A tool-grinding shop that serves gear makers needs a CNC machine that regrinds the worn tooth flanks of gear shaving cutters. One setter loads a cutter, sets its angles by hand, and leaves the machine to grind tooth after tooth. Grinding is dry, in a workshop at 10 to 35 °C with abrasive dust in the air. The machine must take straight and helical cutters of either hand, and restore both flanks of every tooth. It must keep its own wheel in shape between rounds. It plugs into the shop's existing socket and dust extractor.

| Need | Target or limit |
|---|---|
| Volume | 20 machines a year |
| Cutters | 150 to 225 mm diameter, bore 63.5 mm, face up to 40 mm, any tooth count |
| Module | 2 to 7 |
| Pressure angle | 14.5 to 22.5°, readable to 15′ |
| Base helix angle | up to 30° either way, readable to 5′ |
| Tooth spacing error | 5 µm at the cutter's rim |
| Grinding force at the cutter | 300 N at worst |
| Pace | 20 teeth a minute |
| Wheel rim speed | 22 to 35 m/s |
| Floor space in any working position, service doors shut, without mains cord | 2,000 x 2,900 mm |
| Height | 2,400 mm |
| Cutter axis above the floor | 900 to 1,250 mm |
| Mass | 2,600 kg |
| Supply | 400 V three-phase, 32 A socket |
| Extractor hose | fits a 54 mm spigot |
| Wheel at rest after an emergency stop | 3 s |
| Safety | EN 60204-1, EN ISO 16089 |

**Design reasoning**

**What an involute flank asks for**

The flank's shape changes with module, tooth count, pressure angle and helix. The largest case is a 225 mm, module 7 cutter at 22.5°, with 30° of base helix, which is 32.8° at the pitch circle. In its plane of rotation the pressure angle becomes atan(tan 22.5° / cos 32.8°) = 26.2°. Its base radius is (112.5 − 7) x cos 26.2° = 94.7 mm, so its flank unrolls to at most √(112.5² − 94.7²) = 61 mm. On a slide at 25° that is 61 / cos 25° = 67 mm of travel. A 40 mm face adds 40 x tan 30° / cos 25° = 25.5 mm. I need 93 mm in contact, plus room to roll clear and index.

The worst force, 300 N at 112.5 mm radius, puts 34 N m on the work spindle.

**Rolling the cutter past a flat wheel**

| Choice | Taken | What loses, and why |
|---|---|---|
| Flank shape | The wheel's flat face acts as one flank of a rack, and the cutter rolls past it | A formed wheel needs a new profile for each cutter geometry |
| Rolling | Slide and spindle coupled by the control | Base discs with steel tapes need a disc for each base radius |
| Angles | Wheel side swivels, work side tilts | Tilting the wheel side lifts about 630 kg, against 300 kg for the work side |
| Indexing | Servo, preloaded worm, encoder on the spindle | Index plates need one plate for each tooth count |

The roll slide has 190 mm of travel, which leaves 97 mm for running clear. Except on fine, wide cutters, a 360 mm wheel needs no stroke along the tooth: over a 46 mm slanted face its edge rises only 23² / 360 = 1.5 mm.

The cutter is turned over for the second set of flanks. This keeps one wheel face and one dresser, but tooth thickness then depends on locating the cutter twice.

**Two angles set by hand**

The table swivels ±35° on a 240:1 worm, 1.5° a turn. Forty-five dial lines give 2′ each. The cradle tilts from 0 to 25° on a 60:1 worm, and its dial reads 12′. That is coarse for an involute, but the roll ratio is in the control, so a test grind can correct what remains. T-bolts clamp both settings. The column must first run back to within 5 mm of its rear stop before the cradle is tilted.

**Five microns of tooth spacing**

A plain worm with 0.2 mm of axial backlash on a 93 mm pitch radius would let the rim wander by 0.2 x 112.5 / 93 = 0.24 mm. I therefore split the 62:1 index worm. Four disc springs push one half toward the other with an estimated 680 N, so the halves pinch the wheel's teeth. Backlash stays closed up to 680 x 0.093 = 63 N m, above the 34 N m needed.

A 5 arc second encoder sits on the spindle itself, where worm errors can be seen. At the rim, 5 arc seconds is 2.7 µm.

The far edge of a 40 mm cutter overhangs the nose by 121 mm. With bearing pairs centred at 140 and 412 mm, a radial 300 N there loads the front pair with 300 x 533 / 272 = 588 N.

**Wheel, lift and dresser in one column**

The 1.1 kW motor turns 2,850 rpm. Pulleys of 71 and 140 mm give 1,445 rpm, or 27 m/s at the rim. The spindle runs in a ground quill, so its bearings are fitted on the bench.

The diamond hangs from a beam on the column. The lift draws the wheel's 20 mm flat rim past it, so dressing needs only one short extra axis.

Infeed, lift and roll each have a 25 x 5 ball screw and a 1.5 kW servo: 0.9 x 2π x 7.16 / 0.005 = 8.1 kN, rated at 8 kN. The 110 x 196 x 400 mm counterweight weighs about 60 kg, roughly a quarter of the wheel slide and head. A motor brake holds the rest, so the slide must be lowered onto its buffers before that servo comes off.

**Making twenty a year**

| Pieces | Material | Process and what it asks |
|---|---|---|
| Base, column cap, dresser beam | Cast iron | Cast, milled; the base is hollow and ribbed, with 20 mm walls |
| Tables, column, wheel slide and head, cradle, carriage, work head | GJL-300 | Cast, stress relieved, milled or bored; sliding ways scraped |
| Wheel spindle | 31CrMoV9 | Turned, nitrided, ground |
| Work spindle, arbor, index worm halves | 16MnCr5 | Turned, case hardened, ground; relieved corners on the shafts |
| Index wheel | CuSn12 bronze | Turned, throated teeth milled on five axes |
| Tilt wheel, swivel sector | GJS-600 | Turned or milled, teeth on five axes |
| Wheel and belt guards | Aluminium A356 | Cast, faced, drilled |
| Cross screw, dials | C45 | Turned |
| Cabinet, panel, covers | DC01 and S235 sheet | Laser cut, bent, many welded |

Twenty a year suits sand castings and general machining, without press tools or metal moulds. The work head's spindle and worm bores are cut in one set-up, because their distance sets the tooth mesh.

Servos, ball screws, rails, bearings, seals, bellows, wheel, diamond, control and electrical devices are bought.

**Putting it together**

1. Set the base on its wedges. Fit the pivot, sector, swivel plate and cross slide.
2. Lower the column 9 mm beside its dovetail, push it across and fit the gib. Add infeed, counterweight, wheel slide, cap and lift drive.
3. Fit the wheel head, the bench-built quill, motor, belt, guards and wheel, then the dresser.
4. Slide in the cradle with its trunnion. Add rails, carriage and roll drive, then the bench-built work head.
5. Fit panel, cable trunk and cabinet. Draw in the cables and close the covers.

**Against the brief**

| Target | Verdict |
|---|---|
| 20 a year | Met by the processes chosen |
| Cutter diameter, bore, tooth count | Roll travel met. Bore met: the arbor's seat is 63.49 mm. Tooth count met: the servo indexes by any angle. To be tested: in the largest case contact climbs 93 x sin 25° = 39 mm, so the control moves the lift with the roll to keep it on the wheel's 20 mm flat rim |
| 40 mm face | Met: behind a 40 mm cutter and its washer the arbor has 29 mm of thread for the nut's 25.6 mm; an end 10 mm shorter would hold it on only 19 mm. The nut also clears the wheel guard. On a wheel worn to 291 mm the flat rim starts at a radius of 125 mm, and the smallest base radius is (75 − 7) x cos 26.2° = 61 mm, so the arbor runs at least 186 mm below the wheel's axis. The guard above it reaches down 145 mm at most and the nut's corners stand up 27 mm, which leaves 14 mm |
| Module 2 to 7 | Missed with the standard wheel. At 20° a gap is 0.84 x module wide one module below the pitch line, so the 4 mm rim enters from about module 5. Finer cutters need a second wheel with a thinner rim, and wide ones also two rounds, with the cross slide moved along the tooth between them. Over half a slanted face, 23 mm, the edge dips 11.5² / 360 = 0.4 mm, so module 2 at 22.5° asks for a rim under 0.74 x 2 − 2 x 0.4 x tan 22.5° = 1.1 mm. Its strength and wear, the seam between the rounds and their pace must be tested |
| Pressure angle | Met: 0 to 25°, 12′; where full helix raises the angle to 26.2°, the roll ratio makes up the last 1.2° |
| Helix angle | Met: ±35°, 2′ |
| Tooth spacing | To be tested; encoder share 2.7 µm |
| 300 N | Met for index preload; stiffness to be tested. Not shown for the wheel motor, which gives 1,100 / 27 = 41 N along the rim: work out that share of the 300 N, and fit a larger motor if it is higher |
| 20 teeth a minute | To be tested; the full stroke out and back takes 380 / 166 = 2.3 s of the 3 s |
| Rim speed | Met: 27 m/s at 360 mm, and at least 22 m/s until the wheel is worn to 291 mm |
| Floor space | To be checked with the enclosure: about 1,800 x 2,590 mm without it, at the worst swivel and panel positions, which leaves it 200 x 310 mm |
| Height | Met: 2,111 mm |
| Cutter axis | Met: 1,057 to 1,137 mm over all tilt and roll |
| Mass | To be checked: an estimated 2,300 kg leaves 300 kg for the enclosure and a heavier wheel guard |
| Supply | Met: 26 A with every unit at its rating |
| Extractor | Met: 54 mm spigot |
| Wheel kept in shape | To be tested: the diamond dresses only the front, which also thins the rim. At 291 mm the back of the dish lies 13.7 mm behind the new wheel's face, so 9.7 mm must have come off the front to keep the rim 4 mm thick; test that its edge holds |
| 10 to 35 °C, dust | To be tested: bellows, wipers and labyrinths keep grit out, and a cooler serves the cabinet; tooth spacing must be measured at both temperatures |
| Wheel stop | To be tested; estimated 1.5 s |
| Safety standards | Missed: EN ISO 16089 asks for guards round the work zone of a CNC grinder, and there are none. Add an enclosure whose door stays locked until wheel and slides stand still; it slows loading and must keep within the floor space. EN 60204-1 is to be tested |

The weakest safety point is the open work area. It gives easy loading, but sparks and moving slides stay within reach. The wheel guard is open below, and its 16 mm aluminium rim and 6 mm cover must also prove that they contain a burst wheel. Work out their walls for a burst at 35 m/s, in steel if aluminium falls short, and make the enclosure stop what flies out below. For service, the drawbar is reached only with the encoder cover off.

The model that follows doesn't have these changes yet. No machine can be delivered before the enclosure is fitted, the wheel guard is proven against a burst and the second wheel has passed its tests.

design.py (build123d, millimetres) builds the pieces and their assembly, and ends with product, the parts list, where each made piece names the folder of its shop programs. Its other words: bodies: what moves as one, the first standing still; joins: how the copies of a body hold; joints: a tree, each at 0 in the pose drawn; stops: copies that meet at the end of a range; couples: gears, screws, belts and cables; followers: pushed along until they touch; cables: drawn only; order: each copy with the way it comes from, and how far; show: about six seconds of the product at work; slings: cloth or cord fast to two bodies; yearly: how many are made in a year; spec: the ratings, loads, sizes and flows of such a product; drives: what moves each axis; tools: tool points with their payload; unit: two parts of one bought reducer or screw; harnesses: wires and cables with their ends, holds and runs, cut to length; fills: oil, gas, sand, potting or vacuum in a vessel, not drawn. Part 1 of 15:

FILE: design.py
"""CNC gear shaving cutter grinder: a dished wheel on a swivelling column, and a work head that rolls on a tilting cradle."""

import math

from build123d import *


PLAY = 0.05  # running fits
TIGHT = 0.015  # bearing seats
SPINDLE_FIT, FLOATING = 0.004, 0.008  # P4 bearings: interference on the shaft, and play of a rear pair in its bore
BUFFER_L, BUFFER_W, BUFFER_T = 40, 12, 10  # polyurethane pads at the ends of the servo slides
STOP_L, STOP_W, STOP_H, STOP_SUNK = 96, 30, 20, 5  # stop blocks, let into their seats
HEX_KEY = (12, 8)  # flats and depth of the sockets for the setter's key
SHEET = 2
LIP_T = 3  # rubber wipers
CLAMP_H, LUG_SHEET, TOOTHED_T = 20, 1, 0.7  # cable clamps, cable lugs, toothed washers
LUG_BARREL, SWITCH_GLAND, GUARD_SWITCH_L = (17, 0, 3.5), (0, -68, 15), 72.5  # where the leads leave a lug, a limit switch and the guard switch
LEAD_D, LEAD_CLIP_W, LEAD_CLIP_T, LEAD_CLIP_LUG = 6, 10, 1, 8  # DIN 72571 clips; the lug counts from the screw
TICK, INDEX_LINE = (0.5, 0.3), (10, 0.4)  # width and depth of a graduation; length and depth of the line that it is read at
DIAL_TICK = (1, 3.5)  # cutter and length
DOWEL_D, DOWEL_L = 10, 30  # ISO 2338
BUSH_BORE, BUSH_SEAT, BUSH_FLANGE = 16, (22, 13), (28, 3)  # ISO 2795 flanged bush
OIL_WAY, OIL_GROOVE, OILER, OIL_PORT, OIL_PLUG = 5.5, (5, 1), (8, 9), (8, 1), (20, 1.5)  # passage; width, depth; seat, length; threads and pitches
RUN_OUT, ROOT_R, SHOULDER_R = (0.3, 2.5, 15), 0.6, 0.8  # DIN 509 E 0.6 x 0.3: depth, width, ramp; corner radii of hardened shafts
BORE_LEAD = 0.5  # chamfer of a hub's bore
SEAL_LEAD, SEAL_GRIP = 20, 0.6  # DIN 3760: the angle of the cone that opens a lip, and the lip's undersize
SHIM_GAP, NIP = 1.5, 0.02  # a bearing cap's shim is ground to the gap that is measured at assembly, less the nip on the outer rings
CLINCH_SHANK, CLINCH_BODY = (5.4, 0.9), (7.9, 2)  # self-clinching nut M4: diameters and lengths
SEALING_RING, SQUARE_WASHER = (16, 22, 1.5), (40, 4)  # DIN 7603 A and DIN 436
PITCH = {4: 0.7, 5: 0.8, 6: 1, 8: 1.25, 10: 1.5, 12: 1.75, 16: 2, 20: 2.5, 24: 3, 30: 3.5}  # ISO 261
CLEARANCE = {4: 4.5, 5: 5.5, 6: 6.6, 8: 9, 10: 11, 12: 13.5, 16: 17.5}  # ISO 273
CAP_HEAD = {4: (7, 3), 5: (8.5, 4), 6: (10, 5), 8: (13, 6), 10: (16, 8), 12: (18, 10)}  # ISO 4762: head, key
BUTTON_HEAD = {4: (7.6, 2.5), 5: (9.5, 3), 6: (10.5, 4)}  # ISO 7380: head, key
HEXAGON = {4: (7, 2.8, 3.2), 5: (8, 3.5, 4.7), 6: (10, 4, 5.2), 8: (13, 5.3, 6.8), 12: (18, 7.5, 10.8), 16: (24, 10, 14.8), 20: (30, 12.5, 18), 24: (36, 15, 21.5), 30: (46, 18.7, 25.6)}  # flats, head, nut
BEARINGS = {"7008": (40, 68, 15), "7010": (50, 80, 16), "7014": (70, 110, 20), "7204": (20, 47, 14), "6004": (20, 42, 12), "6204": (20, 47, 14)}
KEYS = {14: (5, 5, 3), 19: (6, 6, 3.5), 22: (8, 7, 4), 25: (8, 7, 4), 30: (8, 7, 4), 60: (18, 11, 7), 63.5: (10, 8, 5)}  # DIN 6885: width, height, depth in the shaft

# Base
FOOT_H = 75
FEET = [(568, -376, -38), (-598, -362, 212), (555, 440, 42), (-570, 420, 142)]  # x, y, heading
SKIRT_X, SKIRT_Y, SKIRT_TOP, SKIRT_R = (-635, 615), (-485, 485), 155, 110
BASE_LEFT, BASE_RIGHT, BASE_FRONT, BASE_REAR = -555, 530, -395, 400
BASE_WALL = 20
TOWER_RIGHT, TOWER_TOP, TABLE_Z = 262, 772, 800
PEDESTAL_FRONT, PEDESTAL_REAR, PEDESTAL_TOP, LEDGE_TOP = -433, 85, 540, 335
BASE_EDGE_R, COVE_R = 14, 30
RIM_W, RIM_R, RIM_LIP_R, GUTTER_Z, GUTTER_R, GUTTER_COVE_R = 32, 22, 8, 141, 5, 40
PORT_Y, PORT_Z = 10, 452
HATCH_HALF, HATCH_LAP = (100, 80), 20  # the fitter's way to the cables in the base
HOOK_W, HOOK_T, HOOK_H, HOOK_R, HOOK_TIP = 35, 20, 90, 27.5, 10
HOOK_HOLES = (20, 62)

# Swivel plate and cross slide, from the pivot
PIVOT_X, PIVOT_Y, PIVOT_D, PIVOT_DEEP, PIVOT_BORE = -80, -100, 80, 50, 40
RING_R, T_SLOT_R, T_BOLT_ANGLES = 358, 270, (-25, 25)
T_SLOT_ENTRY, T_SLOT_ENTRY_D, RING_OIL_R = 80, 42, 315
SWIVEL_T, SWIVEL_LEFT, SWIVEL_RANGE = 38, -580, 35
SCALE_MIDDLE, SCALE_SPAN, VERNIER_ANGLE = -63, 86, -58
SWIVEL_GEAR = dict(module=2, d=32, length=36, face=18, teeth=240, shift=0, rim=486)  # 1.5 degrees a turn
SECTOR_HALF, SECTOR_R, SECTOR_FOOT_R, RING_RELIEF = 39, 195, 234, 4
SWIVEL_WORM_HUB, SWIVEL_DIAL_D, SWIVEL_DIAL_L, SWIVEL_DIAL_SEAT, CROSS_PIN_D, CROSS_PIN_L = (26, 64), 36, 36, 22, 5, 24
CROSS_Z, CROSS_T, CROSS_LEFT, CROSS_RIGHT = 840, 40, -655, 130
TABLE_FRONT, TABLE_REAR = -355, 600
APRON_KNEE, APRON_TAIL = 275, (-54, 525)  # so cut, the apron clears the cradle at any tilt, with full swivel and cross travel
CABLE_LEDGE_X, CABLE_LEDGE_Y, CABLE_LEDGE_Z = (-265, -180), 720, (16, 38)
DOVETAIL_H, DOVETAIL_ANGLE, DOVETAIL_LAND, WAY_W, GIB_W, GIB_T = 18, 60, 2, 60, 30, 16
CROSS_WAYS, CROSS_WAY_X, CROSS_GIB_X, GIB_L = (540, -270), (-575, 30), -275, 400  # the gib's way first
CROSS_SCREW_Z, CROSS_SCREW_D, CROSS_LEAD, CROSS_NUT_X, CROSS_NUT_HALF, CROSS_BRACKET_L = 19, 20, 4, -450, 30, 100
HANDWHEEL_D, HANDWHEEL_SEAT, CROSS_DIAL_D, CROSS_DIAL_T = 220, (-35, 0), 40, 15
CROSS_RANGE = (-40, 90)

# Column, from the middle of its way face at the top of the infeed ways
COLUMN_X, COLUMN_Y, COLUMN_Z = -315, 230, 900
COLUMN_HALF, COLUMN_T, COLUMN_H, SPINE_HALF, SPINE_T = 190, 130, 820, 120, 185
COLUMN_FOOT_X, COLUMN_FOOT_HALF, COLUMN_FOOT_H, FOOT_BOSS = (-360, 105), 210, 30, 28
PLINTH_T, PLINTH_H, SILL_H = 275, 205, 104
COLUMN_WALL, WAY_WALL, TANK_X, TANK_ROOF, PUMP_HOLE = 16, 45, (-257, -185), 10, 46
INFEED_WAYS, INFEED_X, INFEED_Z, INFEED_FACE = (-305, 45), -130, 15, 295
INFEED_RANGE, LIFT_RANGE = (-100, 45), (-130, 110)
INFEED_WALL = INFEED_FACE - COLUMN_FOOT_HALF - INFEED_RANGE[1] - BUFFER_T
INFEED_STOP_Y, COLUMN_SHIFT = -60, 9  # the front stop lies shut in under the foot; the column is lowered over it beside its dovetail, and pushed across
GAUGE_CENTRES, GAUGE_RING, BANJO_EYE, BANJO_L = 54, (8, 11.5, 1), 8, 17  # DIN 7603 A rings and DIN 7643 hollow bolts
TANK_WINDOW, TANK_COVER_SIZE, TANK_COVER_T, GASKET_T = (210, 34), (242, 66), 3, 1  # core print and clean-out
CAP_T, HOOD_X, HOOD_Z, LIFT_X, LIFT_LUG, LIFT_CHANNEL = 18, (-48, 90), (848, 873), 25, 58, 22
CHAIN_OUT, CHAIN_IN, SHEAVE_Z, SHEAVE_W = (-23, 205), (-105, 85), 862, 22
SHEAVE_SEAT, SHEAVE_SPACER, CIRCLIP_47 = (-5.5, 8.5), 6, (49.5, 1.85, 1.75)  # DIN 472 groove and ring
WEIGHT_T, WEIGHT_W, WEIGHT_H, WEIGHT_Z, GUIDE_ROD_Y, GUIDE_ROD_SPAN = 110, 196, 400, 640, 42, (-314, 6)
NUT_WELL_D, SCREW_ROOM_D = 68, 34  # round the ball nuts and screws

# Wheel slide and head; lengths along the spindle count from the wheel's face
WHEEL_X, WHEEL_Y, WHEEL_Z = -100, -90, 1292
SLIDE_T, SLIDE_Z, CHEEK_T, CHEEK_Z, KEEPER_T, KEEPER_W = 65, (-117, 313), 30, (-52, 303), 22, 55
KEEPER_Z = (-22, CHEEK_Z[1])  # ISO 13854: they stay 35 above the plinth
LIFT_WAY_W, LIFT_GIB_X, LIFT_GIB_W, LIFT_GIB_T = 65, -68, 60, 10
WHEEL_D, WHEEL_BORE, WHEEL_SEAT, FLANGE_D = 360, 127, (12, 28), 170
HUB_FACE, FLANGE_TRAVEL = 6, 3  # the flange still clamps a web that is so much thinner
BALANCE_D, BALANCE_GROOVE_D, BALANCE_GROOVE, BALANCE_ARC = 150, 158, (-11, -6), 30
HEAD_D, HEAD_SPAN, HEAD_FLANGE_T, QUILL_D, QUILL_BORE = 150, (56, 540), 28, 110, 62
SPINDLE_COLLAR, WHEEL_FRONT_PAIR, WHEEL_REAR_PAIR, PULLEY_SEAT, BELT_AT = 44, 62, 490, (558, 585), 570
NOSE_TAPER, NOSE_END, NOSE_THREAD = ((36, -12), (46, 38)), -38, (24, 2)  # 1 in 5, and a left-hand thread
PULLER_THREAD = (60, (-14, -1), 1.5)  # on the hub's nose, for the cap that draws it off the taper
MOTOR_REACH, ARM_ANGLE, MOTOR_PLATE_T, MOTOR_PLATE_R = 695, 163, 15, 98
MOTOR_PULLEY_D, WHEEL_PULLEY_D, PULLEY_HALF = 71, 140, 8
GUARD_R, GUARD_RIM, GUARD_WALL, GUARD_FACE, GUARD_LIP = 222, 16, 6, -24, -70
GUARD_SLOT, GUARD_SLOT_Z = 70, 82
HOOD_R, HOOD_H, HOOD_BOSS, HOOD_RAKE = 54, 58, 178, 20
SPOUT_D, SPOUT_END, SPOUT_Z = 54, -355, -127

# Dresser, from the front of the beam's underside over the wheel's axis
DRESSER_Y, DRESSER_Z = -185, 1760
DRESSER_X, DRESSER_L, BEAM_H, PAN_DROP, SEAM_Z = (-76, 123), 299, 92, 98, 45
DRESSER_RAILS, DRESSER_RAIL_L, DRESSER_RAIL_Y, DRESSER_BLOCKS = (-45, 45), 190, 105, (60, 125)
DRESSER_SCREW_X, DRESSER_SCREW_Z, DRESSER_SLIDE_T, DRESSER_SLIDE_Y = 85, -60, 14, (30, 168)
DRESSER_LUG_HALF, DRESSER_LUG_Y = 22, (103, 127)
POST_W, POST_T, POST_Y, POST_L, NIB_DROP = 36, 26, 48, 223, 211
MOTOR_COVER_X, MOTOR_COVER_L, MOTOR_COVER_FLOOR, MOTOR_COVER_TOP = -10, 140, -104, -3
DRESSER_RANGE = (-15, 25)

# Cradle, from the middle of the trunnion: y runs down the slide, z is square to it
CRADLE_X, TRUNNION_Y, TRUNNION_Z, TRUNNION_D, TILT = 390, -215, 730, 60, 20
TILT_RANGE, TILT_INFEED = (-20, 5), 40  # the column runs back so far before the cradle is tilted
BED_HALF, BED_Y, BED_Z = 122, (-462, 482), (160, 190)
RIB_HALF, RIB_T, HUB_R, HUB_RIGHT, BUSH_D, BUSH_L = 80, 22, 110, 90, 70, 30
RIB_FOOT, RIB_TAIL = (45, -65), 110  # the ribs' lower edge: its corner at the hub, and its height at the servo
NIPPLE_ANGLES = (315, 203, 315)  # left bush, right bush, worm wheel
ROLL_RAILS, ROLL_RAIL_L, ROLL_RAIL_Y, ROLL_BLOCKS = (-82, 82), 700, 20, (-200, 190)
ROLL_SCREW_Z, ROLL_FACE, ROLL_LUG = 168, 397, 45
CARRIAGE_HALF, CARRIAGE_Y, CARRIAGE_Z = 125, (-320, 311), (196, 255)
ROLL_RANGE = (-70, 120)
LIMIT_SWITCHES, DOGS, CLIPS = (-262, 280), (-126, 94), (-66, 146)
CLIP_SPAN, CLIP_GAP = (-14, 5), 20  # the room under a clip, for the work head's bundle to pass over the dogs
SWITCH_PAD_X, SWITCH_Z, SWITCH_TRAVEL, DOG_W, CLIP_Z = 82, 113.5, 5, 76, 208
SWITCH_HEAD, SWITCH_PRESSED, OVERTRAVEL = 22, 3, 15  # a dog has pressed its roller so far before the carriage meets the buffers
QUADRANT_R, QUADRANT_ANGLE, QUADRANT_T, QUADRANT_Y, QUADRANT_Z = 250, -5, 30, (168, 300), (-155, 20)
TILT_GEAR = dict(module=3, d=56, length=60, face=28, teeth=60, shift=0, rim=188)  # the worm's module, diameter and length, then its wheel
BACKLASH = 0.2  # comes off a worm's thread alone
TILT_BOSS, TRUNNION_KEY_L = 150, 50

# Work head, from the spindle's axis; lengths along the spindle count from its nose
WORK_Y, WORK_Z, WORK_NOSE = -102, 369, -319
WORK_BOX_X, WORK_HALF, WORK_TOP, WORK_PLATE_T, WORK_WORM_X = (-120, 105), 113, 169, 20, -30
WORK_FRONT_PAIR, WORK_REAR_PAIR, WORK_WHEEL_SEAT, WORK_SPINDLE_L = 120, 396, (264, 314), 478
SERVO_BOSS = 25
WORM_STUB, WORM_SEAL_AT, WORM_FRONT, WORM_PAIR = (32, 53), 58, 67, 192  # along the worm: the coupling's hub, the seal, the floating bearing and the locating pair
NECK_TIGHT, NECK_LOOSE = 0.008, 0.015  # the floating bearing is k5 on the worm, and G6 in the head
WORM_FLANGE_D, WORM_FLANGE_T, WORM_CAP_T = 92, 8, 6.5
# The index worm is split at its middle. Disc springs push the sprung half toward the fixed one with 680 N, so that they pinch the teeth between them: no backlash up to 63 N m, and wear is taken up.
INDEX_GEAR = TILT_GEAR | dict(teeth=62, shift=0.5, rim=200)  # the shift keeps 1.2 teeth in mesh with each half
WORM_SPLIT, WORM_YIELD = 1, 0.2  # the sprung half's room to follow wear, and to give way before it bears on the collar
OIL_FILM, WORM_JOURNAL, WORM_KEY_L, WORM_COLLAR = 0.01, 25, 32, (58, 16, 6)  # the collar's diameter, length and recess
DISC_SPRING, DISC_FITTED, DISCS = (50, 25.4, 1.25, 2.85), 2.55, 4  # DIN 2093 C 50: diameters, thickness and free height
OIL_LEVEL = 97  # with the cradle level, the worm dips to its root
FRONT_SEAL, REAR_SEAL, WORM_SEAL = (68, 100, 10), (58, 90, 10), (20, 35, 7)  # DIN 3760
FRONT_SEAL_AT, REAR_SEAL_AT, SEAL_CONES = 218, 384, (64, 54.8)  # the shoulders that the spindle's seals are pressed to, and the small ends of their cones
PLATE_CORD, CAP_CORD, NECK_CORD, SQUEEZE = 3, 2, 3, 0.2  # O-rings
MT5_D, MT5_TAPER, MT5_L = 44.399, 0.0526, 129.5  # DIN 228 Morse taper 5
CUTTER_BORE, CUTTER_FACE, CUTTER_AT, ARBOR_NUT_AT = 63.5, 22, -81, -146
CUTTER_MODULE, CUTTER_TEETH, CUTTER_HELIX = 6, 27, 15

# Arm and panel
ARM_X, ARM_PAD_Y, ARM_Z, ARM_STANDOFF, ARM_HEADING = -432, -410, 534, 90, 228
ARM_TUBE, ARM_WALL, ARM_PIN_D, KNUCKLE_R, LUG_T, BOOT_SEAT = 74, 3, 20, 26, 12, 26
ARM_STOP_R, ARM_STOP_ANGLE, HORN_W, HORN_L = 40, -30, 16, 48
NECK_STOP_R, STOP_SLOT, WAVE_SEAT = 42, (6.2, 6), (38, 2.9)
WAVE_WASHER = (21, 36, 1.6, 3.7)  # DIN 137 B 20: diameters, thickness and free height
NECK_D, NECK_L, CABLE_WAY = 60, 42, 40
GLAND_D, GLAND_PITCH, GLAND_L, GLAND_HOLE, NECK_THREAD_L = 32, 1.5, 10, 32.5, 12  # EN 62444
ARM_RANGE, PANEL_RANGE = (-10, 45), (-60, 30)
ARM_PATH = [(60, 0), (278, 0), (391, 182), (391, 300)]
SOCKET_Z, SOCKET_CROWN = (794, 882), 8
PANEL_Z, PANEL_HEADING, PANEL_W = 907, 42, 455
PANEL_PROFILE = [(110, 0), (-215, 0), (-215, 80), (-75, 122), (-25, 503), (110, 503)]
PANEL_FLANGE, PANEL_SEAM, PANEL_FLOOR_T = 25, (-190, 0), 3
CNC_W, CNC_H, CNC_UP, CNC_SEAM, DESK_HALF = 388, 296, 196, -78, 40
BUTTONS_X, STOP_X = (-113, -41, 31), 103

# Cabinet, from the middle of its front at the floor
CABINET_X, CABINET_Y = -346, 960
CABINET_W, CABINET_D, CABINET_H, CABINET_FLOOR, DOOR_T, DOOR_FRAME, DOOR_SWING = 800, 400, 1610, 100, 20, 30, 216
TRUNK_X, TRUNK_W, TRUNK_Z, TRUNK_H, MOUNT_T = -150, 200, 200, 100, 3
ENTRY_HALF, ENTRY_T, ENTRY_GASKET = (74, 44), 20, 2  # the sealed cable entry

# Wiring. All cables outside the cabinet have fine strands and oil-proof PUR jackets; those of the motors are rated 1000 V.
SERVO_CABLE, BRAKE_CABLE, ENCODER_CABLE = ("4x1.5 screened robot cable", 10), ("6x1.5 screened robot cable", 11), ("4x2x0.25 screened twisted-pair robot cable", 8)
EARTH_WIRE = ("6 mm2 green-yellow flex", 4.8)
FIELD_CABLES = {  # from the cabinet to the machine: kind and diameter
    "work motor": SERVO_CABLE, "roll motor": BRAKE_CABLE, "infeed motor": SERVO_CABLE, "lift motor": BRAKE_CABLE, "dresser motor": ("4x0.75 screened robot cable", 7), "wheel motor": ("4x1.5 screened robot cable", 8.5),
    "work encoder": ENCODER_CABLE, "angle encoder": ("4x2x0.14 screened twisted-pair robot cable, light grey", 6), "roll encoder": ENCODER_CABLE, "infeed encoder": ENCODER_CABLE, "lift encoder": ENCODER_CABLE,
    "dresser encoder": ("4x2x0.14 screened twisted-pair robot cable", 5), "bus": ("Cat6 screened robot cable", 6.5),
    "limits": ("3x0.5 robot cable", LEAD_D), "pump": ("4x0.75 robot cable", 6.5), "lamp": ("2x0.75 robot cable", 5.5), "guard": ("4x0.34 robot cable", 5), "panel": ("8x0.75 robot cable", 8.5),
    **{f"{body} earth": EARTH_WIRE for body in ("carriage", "cradle", "cross slide", "column", "wheel slide", "panel", "base")}}
MOTOR_BAND, DATA_BAND, EARTH_BAND = ([name for name in FIELD_CABLES if name.endswith(kinds)] for kinds in ("motor", ("encoder", "bus"), "earth"))
FIELD_CORES = {  # of the 24 V cables, in their order on the terminal strip X2: net, pin at the far end, colour, amps
    "door": [("stop A2", "13", "brown", 0.05), ("stop A3", "14", "black", 0.05), ("stop B2", "23", "blue", 0.05), ("stop B3", "24", "white", 0.05)],  # 1 to 4
    "limits": [("limit supply", "1", "brown", 0.02), ("front limit", "4", "black", 0.01), ("rear limit", "2", "white", 0.01)],  # 5 to 7
    "pump": [("+24V pump", "1", "brown", 0.9), ("0V", "3", "blue", 0.9), ("pressure supply", "2", "white", 0.01), ("oil pressure", "4", "black", 0.01)],  # 8 to 11
    "lamp": [("+24V lamp", "1", "brown", 0.9), ("0V", "3", "blue", 0.9)],  # 12 and 13
    "guard": [("guard supply", "1", "brown", 0.15), ("0V", "3", "blue", 0.05), ("stop A1", "2", "white", 0.05), ("stop B1", "4", "black", 0.05)],  # 14 to 17
    "panel": [("+24V CNC", "1", "brown", 2.5), ("0V", "2", "blue", 2.5), ("stop A1", "3", "white", 0.05), ("stop A2", "4", "grey", 0.05), ("stop B1", "5", "black", 0.05), ("stop B2", "6", "red", 0.05),
              ("reset 1", "7", "pink", 0.05), ("reset 2", "8", "violet", 0.05)]}  # 18 to 25
ENTRY_ROWS = [(-21, 14, DATA_BAND), (-7, 17, MOTOR_BAND), (6, 14, EARTH_BAND), (18, 20, list(FIELD_CORES)[1:])]  # height, pitch and cables
SMALL_CONDUIT, LARGE_CONDUIT = (17, 23), (36, 48)  # corrugated PA12: bore and outside
TIE_MOUNT_SIZE, CONDUIT_CLIP_W, CONDUIT_CLIP_T, CONDUIT_CLIP_LUG = (24, 14, 10), 15, 2, 20  # DIN 3016 clip, from its screw to its middle
COMB_LANES, COMB_PITCH, COMB_H, TIE_SLOT = 7, 14, 12, (10, 6)  # tie combs in the cabinet
STRAP_T, BRIDGE_W, OUTRIGGER_T = 3, 20, 5
SMALL_GLAND_D, FITTING_D = 20, 50  # EN 62444
GLAND_TOPS = {SMALL_GLAND_D: 24, GLAND_D: 30, FITTING_D: 44}

# Bought drive parts
SERVO_130 = dict(square=130, bolts=145, screw=8, spigot=(110, 6), flange=12, shaft=(22, 55), encoder=88, socket=(30, 92, -104))
SERVO_60 = dict(square=60, bolts=70, screw=5, spigot=(50, 3), flange=7.5, shaft=(14, 30), encoder=52, socket=(14, 39, -62))
LOCK_BEAD = (1, 1.5)  # a quick-lock socket's bead: what it adds to the diameter, and its length
SERVO_L, BRAKE_SERVO_L, SMALL_SERVO_L = 156, 190, 92
FEED_25 = dict(d=25, lead=5, nut=(40, 41), flange=(62, 48), nut_bolts=51, screw=6, journal=20, stub=(17, 25), pilot=(57, 30), support=(85, 68, 22), support_bolts=70, lock=(32, 10), coupling=(56, 58, 21), servo=SERVO_130)
FEED_12 = dict(d=12, lead=4, nut=(24, 30), flange=(40, 30), nut_bolts=32, screw=4, journal=10, stub=(8, 15), pilot=(34, 17), support=(52, 42, 10), support_bolts=42, lock=(18, 8), coupling=(32, 40, 13), servo=SERVO_60)
NUT_FLANGE_T, BRACKET_FOOT, BRACKET_FLOOR = 10, 12, 20
WINDOW_HALF, WINDOW_BACK, WINDOW_COVER_HALF, WINDOW_SUNK = (22, 26), 30, (40, 34), 3  # the key's window to a coupling, its middle from the screw's stub, and its sunk cover
NUT_OIL_GROOVE, NUT_OIL_HOLE = (6, 18), 3  # round the body of a large nut, from its flange
RAIL_25 = dict(w=23, h=22, waist=16.6, screw=6, hole=(7, 11, 9), top=40, gap=5.5, block=(84, 58, 48), holes=35, deep=8)
RAIL_15 = dict(w=15, h=15, waist=11, screw=4, hole=(4.5, 7.5, 5.3), top=28, gap=4.3, block=(61.4, 39.4, 34), holes=26, deep=5)
RAIL_PITCH, DATUM_W = 60, 4
BLOCK_PORT, PORT_RING = 36, (6, 1.5)  # top oil port of a block 25, from its middle, and the O-ring on it
LIFT_COVER, ROLL_COVER = (COLUMN_HALF + 2, SLIDE_T, 22.5), (CARRIAGE_HALF, CARRIAGE_Z[1] - BED_Z[1], 14)  # half width, height, depth of the folds
BELLOWS_LUG, BELLOWS_LIP, BELLOWS_NUT, END_PLATE_T = (16, 18), 14, 7, 3
LIFT_COVER_HOLES, ROLL_COVER_HOLES = (181, 148), (104, 104)  # from the middle: in the lugs, and at the fixed end


# ---------------------------------------------------------------- Features

X, Y, Z, ORIGIN = Vector(1, 0, 0), Vector(0, 1, 0), Vector(0, 0, 1), (0, 0, 0)
CUT, KEEP = Mode.SUBTRACT, Mode.INTERSECT
UP = (Align.CENTER, Align.CENTER, Align.MIN)


def aim(at, way, across=None):
    """A place whose z points along way, and its x across."""
    way = Vector(way).normalized()
    return Plane(origin=at, z_dir=way, x_dir=across or (X if abs(way.X) < 1e-6 else Z.cross(way))).location


def along(place, z, flip=False):
    return place * Pos(0, 0, z) * Rot(180 * flip, 0, 0)


def spot(place, *at):
    return (place * Pos(*(at or ORIGIN))).position


def heading(place, way=Z):
    return spot(place, *way) - spot(place)


def polar(r, angle):
    return r * math.cos(math.radians(angle)), r * math.sin(math.radians(angle))


def circle_of(d, count, start=45, z=0):
    return [(*polar(d / 2, start + k * 360 / count), z) for k in range(count)]


def both(half, middle=0):
    return middle - half, middle + half


def row_of(count, pitch):
    return [(k - (count - 1) / 2) * pitch for k in range(count)]


def outline(corners):
    """A sketch through corners (u, v) or (u, v, radius)."""
    points, turns = [Vector(c[0], c[1]) for c in corners], []
    for k, (corner, p) in enumerate(zip(corners, points)):
        r = corner[2] if len(corner) > 2 else 0
        a, b = (points[k - 1] - p).normalized(), (points[(k + 1) % len(points)] - p).normalized()
        half = math.radians(a.get_angle(b)) / 2
        turns.append((p + a * r / math.tan(half), p + (a + b).normalized() * (r / math.sin(half) - r), p + b * r / math.tan(half)) if r else (p,))
    with BuildSketch(mode=Mode.PRIVATE) as sketch:
        with BuildLine():
            for before, turn in zip(turns[-1:] + turns, turns):
                if (turn[0] - before[-1]).length > 1e-6:
                    Line(before[-1], turn[0])
                if len(turn) > 1:
                    ThreePointArc(*turn)
        make_face()
    return sketch.sketch.face()


def oblong(u, v, r=0):
    return [(u[0], v[0], r), (u[1], v[0], r), (u[1], v[1], r), (u[0], v[1], r)]


def octagon(square, corner):
    a, b = square / 2, square / 2 - corner
    return [(a, -b), (a, b), (b, a), (-b, a), (-a, b), (-a, -b), (-b, -a), (b, -a)]


def hexagon(flats):
    return [polar(flats / math.sqrt(3), 60 * k) for k in range(6)]


def arc_corners(r, first, last):
    """The corners of an outline that follows an arc about the origin."""
    quarter = (last - first) / 4
    return [(*polar(r / math.cos(math.radians(quarter)), first + k * quarter), r) for k in (1, 3)]


def arc_slot(r, width, angles):
    """The outline of a slot with round ends along an arc about the origin."""
    (first, last), (inner, outer) = sorted(angles), both(width / 2, r)
    end = lambda at, angle, out: (*tuple(spot(Rot(0, 0, angle), at, out * width / 2, 0))[:2], width / 2)
    return [end(outer, first, -1), *arc_corners(outer, first, last), end(outer, last, 1), end(inner, last, 1), *arc_corners(inner, last, first), end(inner, first, -1)]


def prism(axis, corners, span, mode=Mode.ADD, at=Location(), crown=0):
    """An outline extruded along X (y, z), Y (x, z) or Z (x, y); crown rounds the edges of its far end."""
    plane, way = {"X": (Plane.YZ, X), "Y": (Plane.XZ, Y), "Z": (Plane.XY, Z)}[axis]
    solid = Solid.extrude(Pos(way * span[0]) * plane.location * outline(corners), way * (span[1] - span[0]))
    if crown:
        solid = solid.fillet(crown, solid.faces().sort_by(Axis(ORIGIN, way * (span[1] - span[0])))[-1].edges())
    add(at * solid, mode=mode)


def block(x, y, z, mode=Mode.ADD, at=Location()):
    with Locations(at * Pos(sum(x) / 2, sum(y) / 2, sum(z) / 2)):
        Box(abs(x[1] - x[0]), abs(y[1] - y[0]), abs(z[1] - z[0]), mode=mode)


def rod(d, span, mode=Mode.ADD, at=Location()):
    """A cylinder along the z of one place, or of each of several."""
    with Locations(*[along(p, min(span)) for p in (at if isinstance(at, list) else [at])]):
        Cylinder(d / 2, abs(span[1] - span[0]), align=UP, mode=mode)


def turned(profile, mode=Mode.ADD, at=Location(), arc=360):
    """A closed profile of (diameter, z) or (diameter, z, radius), revolved about z."""
    section = Plane.XZ.location * outline([(p[0] / 2, *p[1:]) for p in profile])
    revolve(at * section, Axis(spot(at), heading(at)), arc, mode=mode)


def stepped(start, steps, mode=Mode.ADD, at=Location(), lead=0):
    """A shaft or a bore from start through steps of (diameter, end) or (diameter, end, chamfer); lead chamfers a shaft's ends."""
    profile, z, sizes = [], start, [0, *(s[0] for s in steps), 0]
    for (d, end, *chamfer), before, after in zip(steps, sizes, sizes[2:]):
        first, last = (max([lead * (not other), *chamfer]) * (other < d) for other in (before, after))
        profile += [(d - 2 * first, z), (d, z + first), (d, end - last), (d - 2 * last, end)]
        z = end
    turned(list(dict.fromkeys([(0, start), *profile, (0, z)])), mode, at)


def relief(d, pitch):
    """The diameter of a thread's relief groove, after DIN 76."""
    return round(d - 1.6 * pitch, 1)


def hard_shaft(start, steps):
    """A shaft without a sharp inside corner, through steps of (diameter, end), (diameter, end, RUN_OUT) for a ground seat, or threaded()."""
    profile, ends, sizes = [], [start, *(s[1] for s in steps)], [0, *(s[0] for s in steps), 0]
    for (d, end, *form), z, before, after in zip(steps, ends, sizes, sizes[2:]):
        for at, inward, other in ((z, 1, before), (end, -1, after)):
            if other < d:
                lead = max([not other, *form[1:]])
                corner = [(d - 2 * lead, at), (d, at + inward * lead)]
            elif form:
                deep, width, ramp = form[0]
                corner = [(d - 2 * deep, at + inward * run, ROOT_R) for run in (0, width - deep / math.tan(math.radians(ramp)))] + [(d, at + inward * width)]
            else:
                corner = [(d, at, SHOULDER_R)]
            profile += corner[::inward]
    turned(list(dict.fromkeys([(0, start), *profile, (0, ends[-1])])))


def threaded(d, end, pitch):
    """The step of a thread on a hard shaft, with its DIN 76 relief and its chamfer."""
    return d, end, ((d - relief(d, pitch)) / 2, 2.7 * pitch, 30), min(1, 0.7 * pitch)


def locked_seat(seat, d, span, pitch):
    """The steps of a hard shaft from a ground seat to the end of its lock nut's thread."""
    return [(seat, span[0] - 2 * pitch, RUN_OUT), threaded(d, span[1], pitch)]


def hub_bore(d, span):
    """A bore along z with a lead-in at both mouths."""
    turned([(0, span[0]), (d + 2 * BORE_LEAD, span[0]), (d, span[0] + BORE_LEAD), (d, span[1] - BORE_LEAD), (d + 2 * BORE_LEAD, span[1]), (0, span[1])], CUT)


def seal_land(d, small, start, end):
    """Turns a shaft down to a lip's track, which ends in a cone with a rounded edge."""
    way = math.copysign(1, end - start)
    cone = (d - small) / 2 / math.tan(math.radians(SEAL_LEAD))
    turned([(d + 4, start - 2 * way), (d, start), (d, end - way * cone, 2), (small, end), (d + 4, end)], CUT)


def mouth_chamfer(d, at):
    """The lead-in of a seal's bore, which goes down from a place."""
    turned([(0, -BORE_LEAD), (d, -BORE_LEAD), (d + 2 * BORE_LEAD, 0), (0, 0)], CUT, at)


def shim(bore, outside, screws, place):
    with BuildPart() as ring:
        turned(oblong((bore + 0.5, outside), (0, SHIM_GAP - NIP)))
        screws.clear(place)
    return ring.part


def key_socket(end, inward=1, size=HEX_KEY):
    """A hexagon socket in the end of a shaft along z, with room for the broach's chips."""
    flats, deep = size
    rod(flats + 0.2, (end, end + inward * (deep + 4)), CUT)
    prism("Z", hexagon(flats), (end, end + inward * deep), CUT)


def tapped(d, deep, at, pitch=None):
    """Blind threads that go down from their places, with the core drilled two pitches further."""
    pitch = pitch or PITCH[d]
    rod(d, (-deep, 0), CUT, at)
    rod(d - pitch, (-deep - 2 * pitch, 0), CUT, at)


def oil_ports(deep, at):
    tapped(OIL_PORT[0], 9, at, OIL_PORT[1])
    rod(OIL_WAY, (-deep, 0), CUT, at)


def oiler_seats(deep, at):
    rod(OILER[0], (-OILER[1], 0), CUT, at)
    rod(OIL_WAY, (-deep, 0), CUT, at)


def within(piece, places):
    return [piece.inverse() * place for place in places]


def keyseat(d, middle, length, r=0):
    """The pocket of a DIN 6885 key in a shaft along z, on its +y side, with the radius r round its floor."""
    w, _, depth = KEYS[d]
    prism("Y", oblong(both(w / 2), both(length / 2, middle), w / 2), (d, d / 2 - depth), CUT, crown=r)


def key(d, middle, length):
    w, h, depth = KEYS[d]
    prism("Y", oblong(both(w / 2), both(length / 2, middle), w / 2), (d / 2 - depth + h, d / 2 - depth), crown=SHOULDER_R)


def keyway(d, span, at=Location()):
    w, h, depth = KEYS[d]
    block(both(w / 2), (0, d / 2 + h - depth + 0.3), span, CUT, at)


def ticks(d, angles, span, at=Location()):
    """Graduations engraved on a drum; each fifth one is longer."""
    for long in (False, True):
        with Locations(*[at * Rot(0, 0, a) * Pos(d / 2, 0, span[0]) * Rot(180 * (span[1] < span[0]), 0, 0) for k, a in enumerate(angles) if (k % 5 == 0) == long]):
            Box(2 * TICK[1], TICK[0], abs(span[1] - span[0]) * (1 if long else 0.6), align=UP, mode=CUT)


def dial_ticks(d, count):
    """The graduations at the edge of a dial, as x, y and length; each fifth one is longer."""
    return [(*polar((d + DIAL_TICK[0]) / 2 - TICK[1], k * 360 / count), DIAL_TICK[1] * (0.6 if k % 5 else 1)) for k in range(count)]


def graduate_dial(d, count, edge):
    for length in {length for _, _, length in dial_ticks(d, count)}:
        rod(DIAL_TICK[0], (edge - length, edge), CUT, [Pos(x, y) for x, y, other in dial_ticks(d, count) if other == length])


def vee(length, deep, at):
    """An engraved line that runs along the x of a place on a face."""
    prism("X", [(-deep, 0), (0, -deep), (deep, 0)], (0, length), CUT, at)


def stop_slot(r, angles, at):
    """A curved slot in a face, in which the tip of a stop screw runs between two angles."""
    (width, deep), (first, last) = STOP_SLOT, sorted(angles)
    turned(oblong(both(width, 2 * r), (-deep, 0)), CUT, at * Rot(0, 0, first), last - first)
    rod(width, (-deep, 0), CUT, [at * Pos(*polar(r, a)) for a in angles])


def o_ring_seat(d, cord):
    """The recess at a bore's mouth in which a flange squeezes an O-ring: diameter and depth."""
    return d + 2.6 * cord, (1 - SQUEEZE) * cord


def beside(path, offset):
    """The corners of a line that runs at an offset to the left of a path."""
    points = [Vector(p) for p in path]
    normals = [Z.cross(b - a).normalized() for a, b in zip(points, points[1:])]
    return [tuple(p + (m + n) * (offset / (1 + m.dot(n))))[:2] for p, m, n in zip(points, normals[:1] + normals, normals + normals[-1:])]


def folded(path, t=SHEET):
    """The section of a sheet that lies to the left of a path, bent at an inner radius of one thickness."""
    points = [Vector(p) for p in path]
    left = [(b - a).cross(c - b).Z > 0 for a, b, c in zip(points, points[1:], points[2:])]
    near, far = ([0, *(2 * t if turn == outer else t for turn in left), 0] for outer in (True, False))
    return [(*p, r) for p, r in zip(path, near)] + [(*p, r) for p, r in zip(beside(path, t), far)][::-1]


def oil_groove(start, end, middle, turns, sway=18):
    """The outline of a groove that zigzags along u, from a straight start under its oil hole."""
    lead, w = math.copysign(20, end - start), OIL_GROOVE[0]
    zigzag = [(start + lead + (end - start - lead) * (k + 0.5) / (turns - 0.5), middle + sway * (-1) ** k) for k in range(turns)]
    return [(u, v, r or w / 2) for u, v, r in folded(beside([(start - lead / 4, middle), (start + lead, middle), *zigzag], -w / 2), w)]


def swapped(corners):
    return [(c[1], c[0], *c[2:]) for c in corners]


def tray(x, y, h, sides="LRFB", t=SHEET, at=Location()):
    """A sheet on z = 0 with flanges bent up at its left, right, front and back, and relieved corners."""
    flat = lambda span, ends, back: (span[0] + back * (ends[0] in sides), span[1] - back * (ends[1] in sides))
    block(flat(x, "LR", 2 * t), flat(y, "FB", 2 * t), (0, t), at=at)
    for axis, span, ends, run, others in (("Y", x, "LR", y, "FB"), ("X", y, "FB", x, "LR")):
        for side, edge, inward in zip(ends, span, (1, -1)):
            if side in sides:
                prism(axis, folded([(edge, h), (edge, 0), (edge + inward * 3 * t, 0)][::inward], t), flat(run, others, 2 * t), at=at)
                prism(axis, oblong((edge, edge + inward * t), (2 * t, h)), flat(run, others, t + 0.2), at=at)


def teeth(module, count, helix, width):
    """An involute gear of 20 degrees about z, centred, with a tooth on +x; a positive helix is right-handed."""
    slant = math.radians(helix)
    r = module * count / 2 / math.cos(slant)
    pressure = math.atan(math.tan(math.radians(20)) / math.cos(slant))
    base, root, tip = r * math.cos(pressure), r - 1.25 * module, r + module
    involute = lambda a: math.tan(a) - a
    half = lambda at: math.degrees(math.pi / 2 / count + involute(pressure) - involute(math.acos(min(base / at, 1))))
    twist, step = math.degrees(width * math.tan(slant) / r), 360 / count
    radii = [root + (tip - root) * k / 4 for k in range(5)]
    with BuildSketch(Plane.XY.offset(-width / 2), mode=Mode.PRIVATE) as section:
        with BuildLine():
            for k in range(count):
                a = k * step - twist / 2
                for side in (-1, 1):
                    Spline(*[polar(at, a + side * half(at)) for at in radii])
                ThreePointArc(polar(tip, a - half(tip)), polar(tip, a), polar(tip, a + half(tip)))
                ThreePointArc(polar(root, a + half(root)), polar(root, a + step / 2), polar(root, a + step - half(root)))
        make_face()
    add(Solid.extrude_linear_with_rotation(section.sketch.face(), (0, 0, -width / 2), (0, 0, width), twist))


def centres(gear):
    return gear["d"] / 2 + gear["module"] * (gear["teeth"] / 2 + gear["shift"])


def worm_tip(gear):
    return gear["d"] + 2 * gear["module"]


def worm_groove(gear, middle, span):
    """One right-hand start about z over a span; at middle the groove faces +x."""
    lead, flank, r = math.pi * gear["module"], math.tan(math.radians(20)), gear["d"] / 2
    wide = lambda rise: lead / 4 + BACKLASH / 2 + rise * flank
    low, high = -1.2 * gear["module"], 1.1 * gear["module"]
    section = Plane.XZ.location * outline([(r + rise, side * wide(rise)) for rise, side in ((low, -1), (high, -1), (high, 1), (low, 1))])
    groove = Solid.sweep(section, Edge.make_helix(lead, lead, r), is_frenet=True)
    for k in range(math.floor((span[0] - middle) / lead - 0.5), math.ceil((span[1] - middle) / lead + 0.5)):
        add(Pos(0, 0, middle + (k + 0.125) * lead) * Rot(0, 0, 45) * groove, mode=CUT, clean=False)


def tooth_gap(gear, z):
    """The gap that the worm's thread sweeps out of its wheel on +x, in the section at z."""
    module, worm, axis, slope = gear["module"], gear["d"] / 2, centres(gear), math.tan(math.radians(20))
    rolling, outside = module * gear["teeth"] / 2, axis - gear["rim"] / 2 - 0.5
    tip = math.sqrt((worm + 1.15 * module) ** 2 - z ** 2)
    thread = lambda u, side: side * (math.pi * module / 4 - (math.hypot(u, z) - worm) * slope) + module / 2 * math.atan2(z, u)

    def contact(u, side):
        """Where the thread, at u from the worm's axis, touches: its normal goes through the pitch point."""
        y = (rolling + u - axis) / (side * slope * u / math.hypot(u, z) + module / 2 * z / (u ** 2 + z ** 2))
        return Vector(axis - u, y, z).rotate(Axis.Z, math.degrees((thread(u, side) - y) / rolling))

    left, right = ([contact(outside + (tip - outside) * k / 5, side) for k in range(6)] for side in (-1, 1))
    flanks = [Edge.make_spline(points, parameters=list(range(6))) for points in (left, right[::-1])]
    reach = 0.53 * (right[-1] - left[-1]).length
    root = Edge.make_bezier(left[-1], left[-1] + flanks[0] % 1 * reach, right[-1] - flanks[1] % 0 * reach, right[-1])  # a full radius
    return Wire([flanks[0], root, flanks[1], Edge.make_line(right[0], left[0])])


def throat_r(gear):
    return gear["d"] / 2 - gear["module"]


def throated_teeth(gear, gaps):
    """Hollows a rim about z to its worm and cuts flanks that wrap round it, so that they bear along lines. A tooth stands on +x."""
    Torus(centres(gear), throat_r(gear), mode=CUT)
    gap = Solid.make_loft([tooth_gap(gear, (gear["face"] + 1) * k / 6) for k in range(-3, 4)])
    add([Rot(0, 0, (k + 0.5) * 360 / gear["teeth"]) * gap for k in gaps], mode=CUT, clean=False)


class Screws:
    """A screwed joint. Its places lie on the joint face, way points to the heads, and grip is what lies under them; behind is the wall under the nuts, if it has any."""

    KINDS = {"ISO4762": "Cap screw", "ISO7380": "Button screw", "ISO4017": "Hex bolt", "ISO4026": "Set screw", "ISO4032": "Nut", "CLINCH": "Clinch nut", "ISO2338": "Dowel"}
    placed, on_body = {}, {}

    def __init__(self, size, body, frame, places, way, grip, behind=0):
        self.d, self.length = map(int, size.split(" M")[1].split("x"))
        self.grip, self.behind, self.way = grip, behind, heading(frame, way)
        self.seats = [frame * aim(p, way) for p in places]
        self.copies = [self.count(size, body, along(s, grip)) for s in self.seats]
        self.nuts = [self.count(f"ISO4032 M{self.d}", body, along(s, -behind, True)) for s in self.seats if behind]

    @classmethod
    def name(cls, size):
        return f"{cls.KINDS[size.split()[0]]} {size.split()[1]}"

    @classmethod
    def count(cls, size, body, place):
        cls.placed.setdefault(size, []).append(place)
        cls.on_body.setdefault(body, []).append(f"{cls.name(size)}-{len(cls.placed[size])}")
        return cls.on_body[body][-1]

    def on(self, piece):
        return within(piece, self.seats)

    def clear(self, piece, sink=0):
        """Clearance holes in the piece at that place, with counterbores of depth sink."""
        rod(CLEARANCE[self.d], (-self.behind, self.grip), CUT, self.on(piece))
        if sink:
            rod(CAP_HEAD[self.d][0] + (2 if self.d > 6 else 1), (self.grip, self.grip + sink), CUT, self.on(piece))

    def tap(self, piece, travel=0):
        tapped(self.d, self.length - self.grip + travel + 2 * PITCH[self.d], self.on(piece))

    def tap_through(self, piece, above=0):
        rod(self.d, (self.grip - self.length - self.d / 2, above), CUT, self.on(piece))

    def steps(self, *onward):
        """In along the axis; onward is the rest of the way, from where the screws are free."""
        travel = self.length + 2
        if onward:
            return [{"put": self.copies, "path": [self.way * travel, *onward]}]
        return [{"put": names, "from": way, "travel": travel} for names, way in ((self.copies, self.way), (self.nuts, -self.way)) if names]

class GibScrews(Screws):
    """Set screws whose tips bear on a gib, locked by nuts outside a wall."""

    def __init__(self, size, body, frame, places, way, wall):
        super().__init__(size, body, frame, places, way, int(size.split("x")[1]))
        self.wall, self.locks = wall, [self.count(f"ISO4032 M{self.d}", body, along(s, wall)) for s in self.seats]

    def tap(self, piece):
        rod(self.d, (0, self.wall), CUT, self.on(piece))

    def steps(self):
        return [{"put": names, "from": self.way, "travel": self.length} for names in (self.copies, self.locks)]


class SheetScrews(Screws):
    """Screws into self-clinching nuts, which are pressed into the back of a sheet of thickness t."""

    def __init__(self, sheet, body, frame, places, way, grip, t=SHEET):
        super().__init__("ISO7380 M4x10", body, frame, places, way, grip)
        self.t, self.clinched = t, [self.count("CLINCH M4", body, along(s, -t, True)) for s in self.seats]
        self.joins = [[name, sheet, "press"] for name in self.clinched]

    def pierce(self, piece):
        rod(CLINCH_SHANK[0], (-self.t, 0), CUT, self.on(piece))

    def clinch(self):
        return [{"put": self.clinched, "from": -self.way, "travel": self.length}]


class Earth(Screws):
    """An earth screw on a bare spot, over a ring lug and a toothed washer. The lead leaves along tail."""

    def __init__(self, body, frame, at, way, tail):
        super().__init__("ISO4762 M6x16", body, frame, [at], way, LUG_SHEET + TOOTHED_T)
        self.body, self.lug = body, frame * aim(at, way, tail)


class Dowels:
    """Pins across a joint face. They are pressed into the first piece, and way points to the second."""

    def __init__(self, first, body, frame, places, way):
        self.way, self.seats = heading(frame, way), [frame * aim(p, way) for p in places]
        self.copies = [Screws.count(f"ISO2338 {DOWEL_D}x{DOWEL_L}", body, along(s, -DOWEL_L / 2)) for s in self.seats]
        self.joins = [[name, first, "press"] for name in self.copies]

    def ream(self, piece, second=False):
        rod(DOWEL_D, (-DOWEL_L / 2 - second, 0), CUT, [along(s, 0, second) for s in within(piece, self.seats)])

    def steps(self):
        return [{"put": self.copies, "from": self.way, "travel": DOWEL_L}]


class Clamp:
    """Two blocks, each t thick, that a plate and two screws draw down on a seat that looks along y. The cables run along z; lanes are their places and bores, which pinch them by half a millimetre."""

    def __init__(self, body, seat, half, t, lanes, screw):
        self.body, self.place, self.half, self.t, self.lanes = body, seat * Pos(0, t, 0), half, t, lanes
        self.blocks = [self.place, along(self.place, 0, True)]
        self.screws = Screws(screw, body, seat, [(x, 0, 0) for x in both(half - 9)], Y, 2 * t + SHEET)

    def lane(self, k):
        return self.place * Pos(self.lanes[k][0], 0, 0)


class Holder(Screws):
    """A clip or tie mount under one screw, on a face that looks along way. The cables run along run."""

    KINDS_HELD = {"Lead clip": (LEAD_CLIP_T, LEAD_CLIP_LUG + LEAD_D / 2, LEAD_D / 2), "Twin lead clip": (LEAD_CLIP_T, LEAD_CLIP_LUG + LEAD_D, LEAD_D / 2),
                  "Conduit clip": (CONDUIT_CLIP_T, CONDUIT_CLIP_LUG, CONDUIT_CLIP_T + SMALL_CONDUIT[1] / 2), "Tie mount": (SHEET, 0, TIE_MOUNT_SIZE[2])}  # grip, and the cables' offset and height
    fitted = []

    def __init__(self, kind, body, frame, at, way, run):
        grip, *self.offset = self.KINDS_HELD[kind]
        super().__init__("ISO7380 M5x10" if kind == "Conduit clip" else "ISO7380 M4x10", body, frame, [at], way, grip)
        self.kind, self.body, self.place = kind, body, frame * aim(at, way, run)
        self.fitted.append(self)


def tie_mounts(body, frame, way, *seats):
    return [Holder("Tie mount", body, frame, at, way, run) for at, run in seats]


class StopBlock(Screws):
    """A steel block in a pocket of a face that looks along z, with two buffers whose faces lie at the place and look along y."""

    PLAN = oblong(both(STOP_L / 2), both(STOP_W / 2), 6.5)

    def __init__(self, body, at):
        self.place = at * Pos(0, -BUFFER_T - STOP_W / 2, -STOP_SUNK)
        super().__init__("ISO4762 M12x30", body, self.place, [(x, 0, 0) for x in both(28)], Z, 12)
        self.buffers = [at * aim((x, 0, STOP_H - BUFFER_W / 2), Y) for x in both(BUFFER_L / 2 + 0.5)]

    def seat(self, piece):
        prism("Z", self.PLAN, (0, STOP_SUNK), CUT, piece.inverse() * self.place)


class WayCover:
    """A bellows along z, from a slide to a wall, with all of its screws' heads outside. Two lugs lie on the slide's face.
    At the wall a lip stands out beyond the folds; if the wall is a plate, the screws come through it into nuts."""

    def __init__(self, place, section, holes, length, folds, moving, fixed, plate=0):
        self.place, self.section, self.length, self.folds, self.plate = place, section, length, folds, plate
        (_, height, depth), self.lugs = section, both(holes[0])
        row, way = (height - depth - 6, Z) if plate else (height + BELLOWS_LIP / 2, -Z)
        self.lug_screws = Screws("ISO7380 M4x10", moving, place, [(x, height, -BELLOWS_LUG[1] / 2) for x in self.lugs], Y, SHEET)
        self.end_screws = Screws("ISO7380 M4x10", fixed, place, [(x, row, length) for x in both(holes[1])], way, plate or SHEET)


class Feed:
    """A servo that turns a ball screw in a fixed support. The place is the screw's shoulder, with z along the thread; the nut's flange seats at nut_at."""

    def __init__(self, joint, size, place, length, nut_at, fixed, moving, plugs=0, window=0):
        self.joint, self.rotor, self.fixed, self.moving = joint, f"{joint} screw", fixed, moving
        self.size, self.place, self.length, servo = size, place, length, size["servo"]
        self.seat_at = -2 - size["pilot"][1]
        self.lock_at = self.seat_at - size["support"][2] - 2
        self.stub_at = self.lock_at - size["lock"][1] - 1
        self.motor_at = self.stub_at - 1 - size["coupling"][1] + size["coupling"][2] - servo["shaft"][1]
        self.nut, self.lock = along(place, nut_at), along(place, self.lock_at, True)
        self.coupling, self.motor = (along(place, z) * Rot(0, 0, plugs) for z in (self.stub_at - 1, self.motor_at))
        m, large = size["screw"], size is FEED_25
        self.nut_screws = Screws(f"ISO4762 M{m}x20", moving, self.nut, nut_holes(size), -Z, NUT_FLANGE_T)
        self.support_screws = Screws(f"ISO4762 M{m}x{35 if large else 20}", fixed, place, circle_of(size["support_bolts"], 4, z=self.seat_at), -Z, size["support"][2])
        self.motor_screws = Screws(f"ISO4762 M{servo['screw']}x{25 if large else 16}", fixed, self.motor, circle_of(servo["bolts"], 4), -Z, servo["flange"])
        self.hub_screws = hub_screws(size, self.rotor, self.coupling)
        if large:
            self.bracket_screws = Screws("ISO4762 M8x35", fixed, place, circle_of(90, 4, 0, -BRACKET_FOOT), -Z, BRACKET_FLOOR)
            self.bracket = place * Rot(0, 0, window)
            self.cover = self.bracket * aim((WINDOW_SUNK - servo["square"] / 2, 0, self.stub_at - WINDOW_BACK), -X)
            self.cover_screws = Screws("ISO7380 M4x10", fixed, self.cover, [(x, 0, 0) for x in both(WINDOW_COVER_HALF[0] - 8)], Z, SHEET)

    def nut_seat(self, piece):
        rod(self.size["nut"][0] + PLAY, (0, self.size["nut"][1] + 5), CUT, piece.inverse() * self.nut)
        self.nut_screws.tap(piece)

    def bracket_seat(self, piece, wall):
        rod(self.size["pilot"][0] + PLAY, (-BRACKET_FOOT, wall - BRACKET_FOOT), CUT, piece.inverse() * self.place)
        self.bracket_screws.tap(piece)


def hub_screws(size, body, coupling):
    (d, long, hub), large = size["coupling"], size is FEED_25
    return Screws("ISO4762 M6x20" if large else "ISO4762 M4x12", body, coupling, [(0, -(d + size["servo"]["shaft"][0]) / 4, z) for z in (-0.4 * hub, 0.4 * hub - long)], X, 6 if large else 4)


def power_socket(servo):
    return aim((0, *servo["socket"][1:]), Y)


def encoder_socket(servo, length):
    return aim((0, servo["square"] / 2 + 4, 0.12 * servo["square"] - length), Y)


def nut_holes(size):
    return [(*polar(size["nut_bolts"] / 2, a), 0) for a in (0, 45, 135, 180, 225, 315)]


def rail_holes(length):
    count = (length - 16) // RAIL_PITCH + 1
    return [(k - (count - 1) / 2) * RAIL_PITCH for k in range(count)]


def rail_datum(size, x, face, way=1):
    """The section of the shoulder that the left rail is pushed against; the blocks pass over it."""
    edge = x - size["w"] / 2
    return oblong((edge - DATUM_W, edge), (face, face + way * round(size["gap"] - 1.5)))


def way_sides(ways):
    """The outer edges of a pair of ways, each with the direction toward the other."""
    return [(edge, math.copysign(1, other - edge)) for edge, other in (ways, ways[::-1])]


def way_middles(ways):
    return [edge + inward * WAY_W / 2 for edge, inward in way_sides(ways)]


def pair(axis, start, bearing):
    """The places of two angular contact bearings, back to back."""
    return [along(axis, start + BEARINGS[bearing][2], flip) for flip in (True, False)]


# ---------------------------------------------------------------- Places and screwed joints

# Base
BASE = Location()
FOOT_PLACES = [Pos(x, y, 0) * Rot(0, 0, turn) for x, y, turn in FEET]
HOOKS = [aim((-316, BASE_FRONT, 622), -Y), aim((200, BASE_FRONT, 622), -Y), aim((BASE_RIGHT, 335, 183), X), aim((BASE_LEFT, 335, 183), -X)]
HOOK_BOLTS = [Screws("ISO4017 M12x40", "base", hook, [(0, y, 0) for y in HOOK_HOLES], Z, HOOK_T) for hook in HOOKS]
PORT, REAR_PORT = aim((BASE_RIGHT, PORT_Y, PORT_Z), X), aim((-200, BASE_REAR, 400), Y, -X)
PORT_PLATE_SCREWS = Screws("ISO7380 M6x12", "base", REAR_PORT, [(x, y, 0) for x in both(45) for y in both(60)], Z, STRAP_T)
PORT_FITTING = along(REAR_PORT, STRAP_T)
PORT_SHELF, SHELF_LANES, SHELF_LEG = Pos(BASE_RIGHT - 42, PORT_Y, PORT_Z - 34), both(14), -55  # the cradle's cables are tied to it through the port
SHELF_SCREWS = Screws("ISO4762 M6x25", "base", BASE, [(x, PORT_Y - 26, PEDESTAL_TOP - 1.5 * BASE_WALL) for x in both(11, BASE_RIGHT - 52)], Z, 21)
HATCH = aim((BASE_LEFT, -240, 440), -X)
HATCH_SCREWS = Screws("ISO7380 M6x12", "base", HATCH, [(x, y, 0) for x in both(HATCH_HALF[0] + 8) for y in both(HATCH_HALF[1] + 8)], Z, SHEET)
BASE_TIES = tie_mounts("base", BASE, X, ((BASE_LEFT + BASE_WALL, -250, 533), Y))  # the hatch covers its hole

# Tables
SWIVEL, CROSS = Pos(PIVOT_X, PIVOT_Y, TABLE_Z), Pos(PIVOT_X, PIVOT_Y, CROSS_Z)
COLUMN = Pos(COLUMN_X, COLUMN_Y, COLUMN_Z)
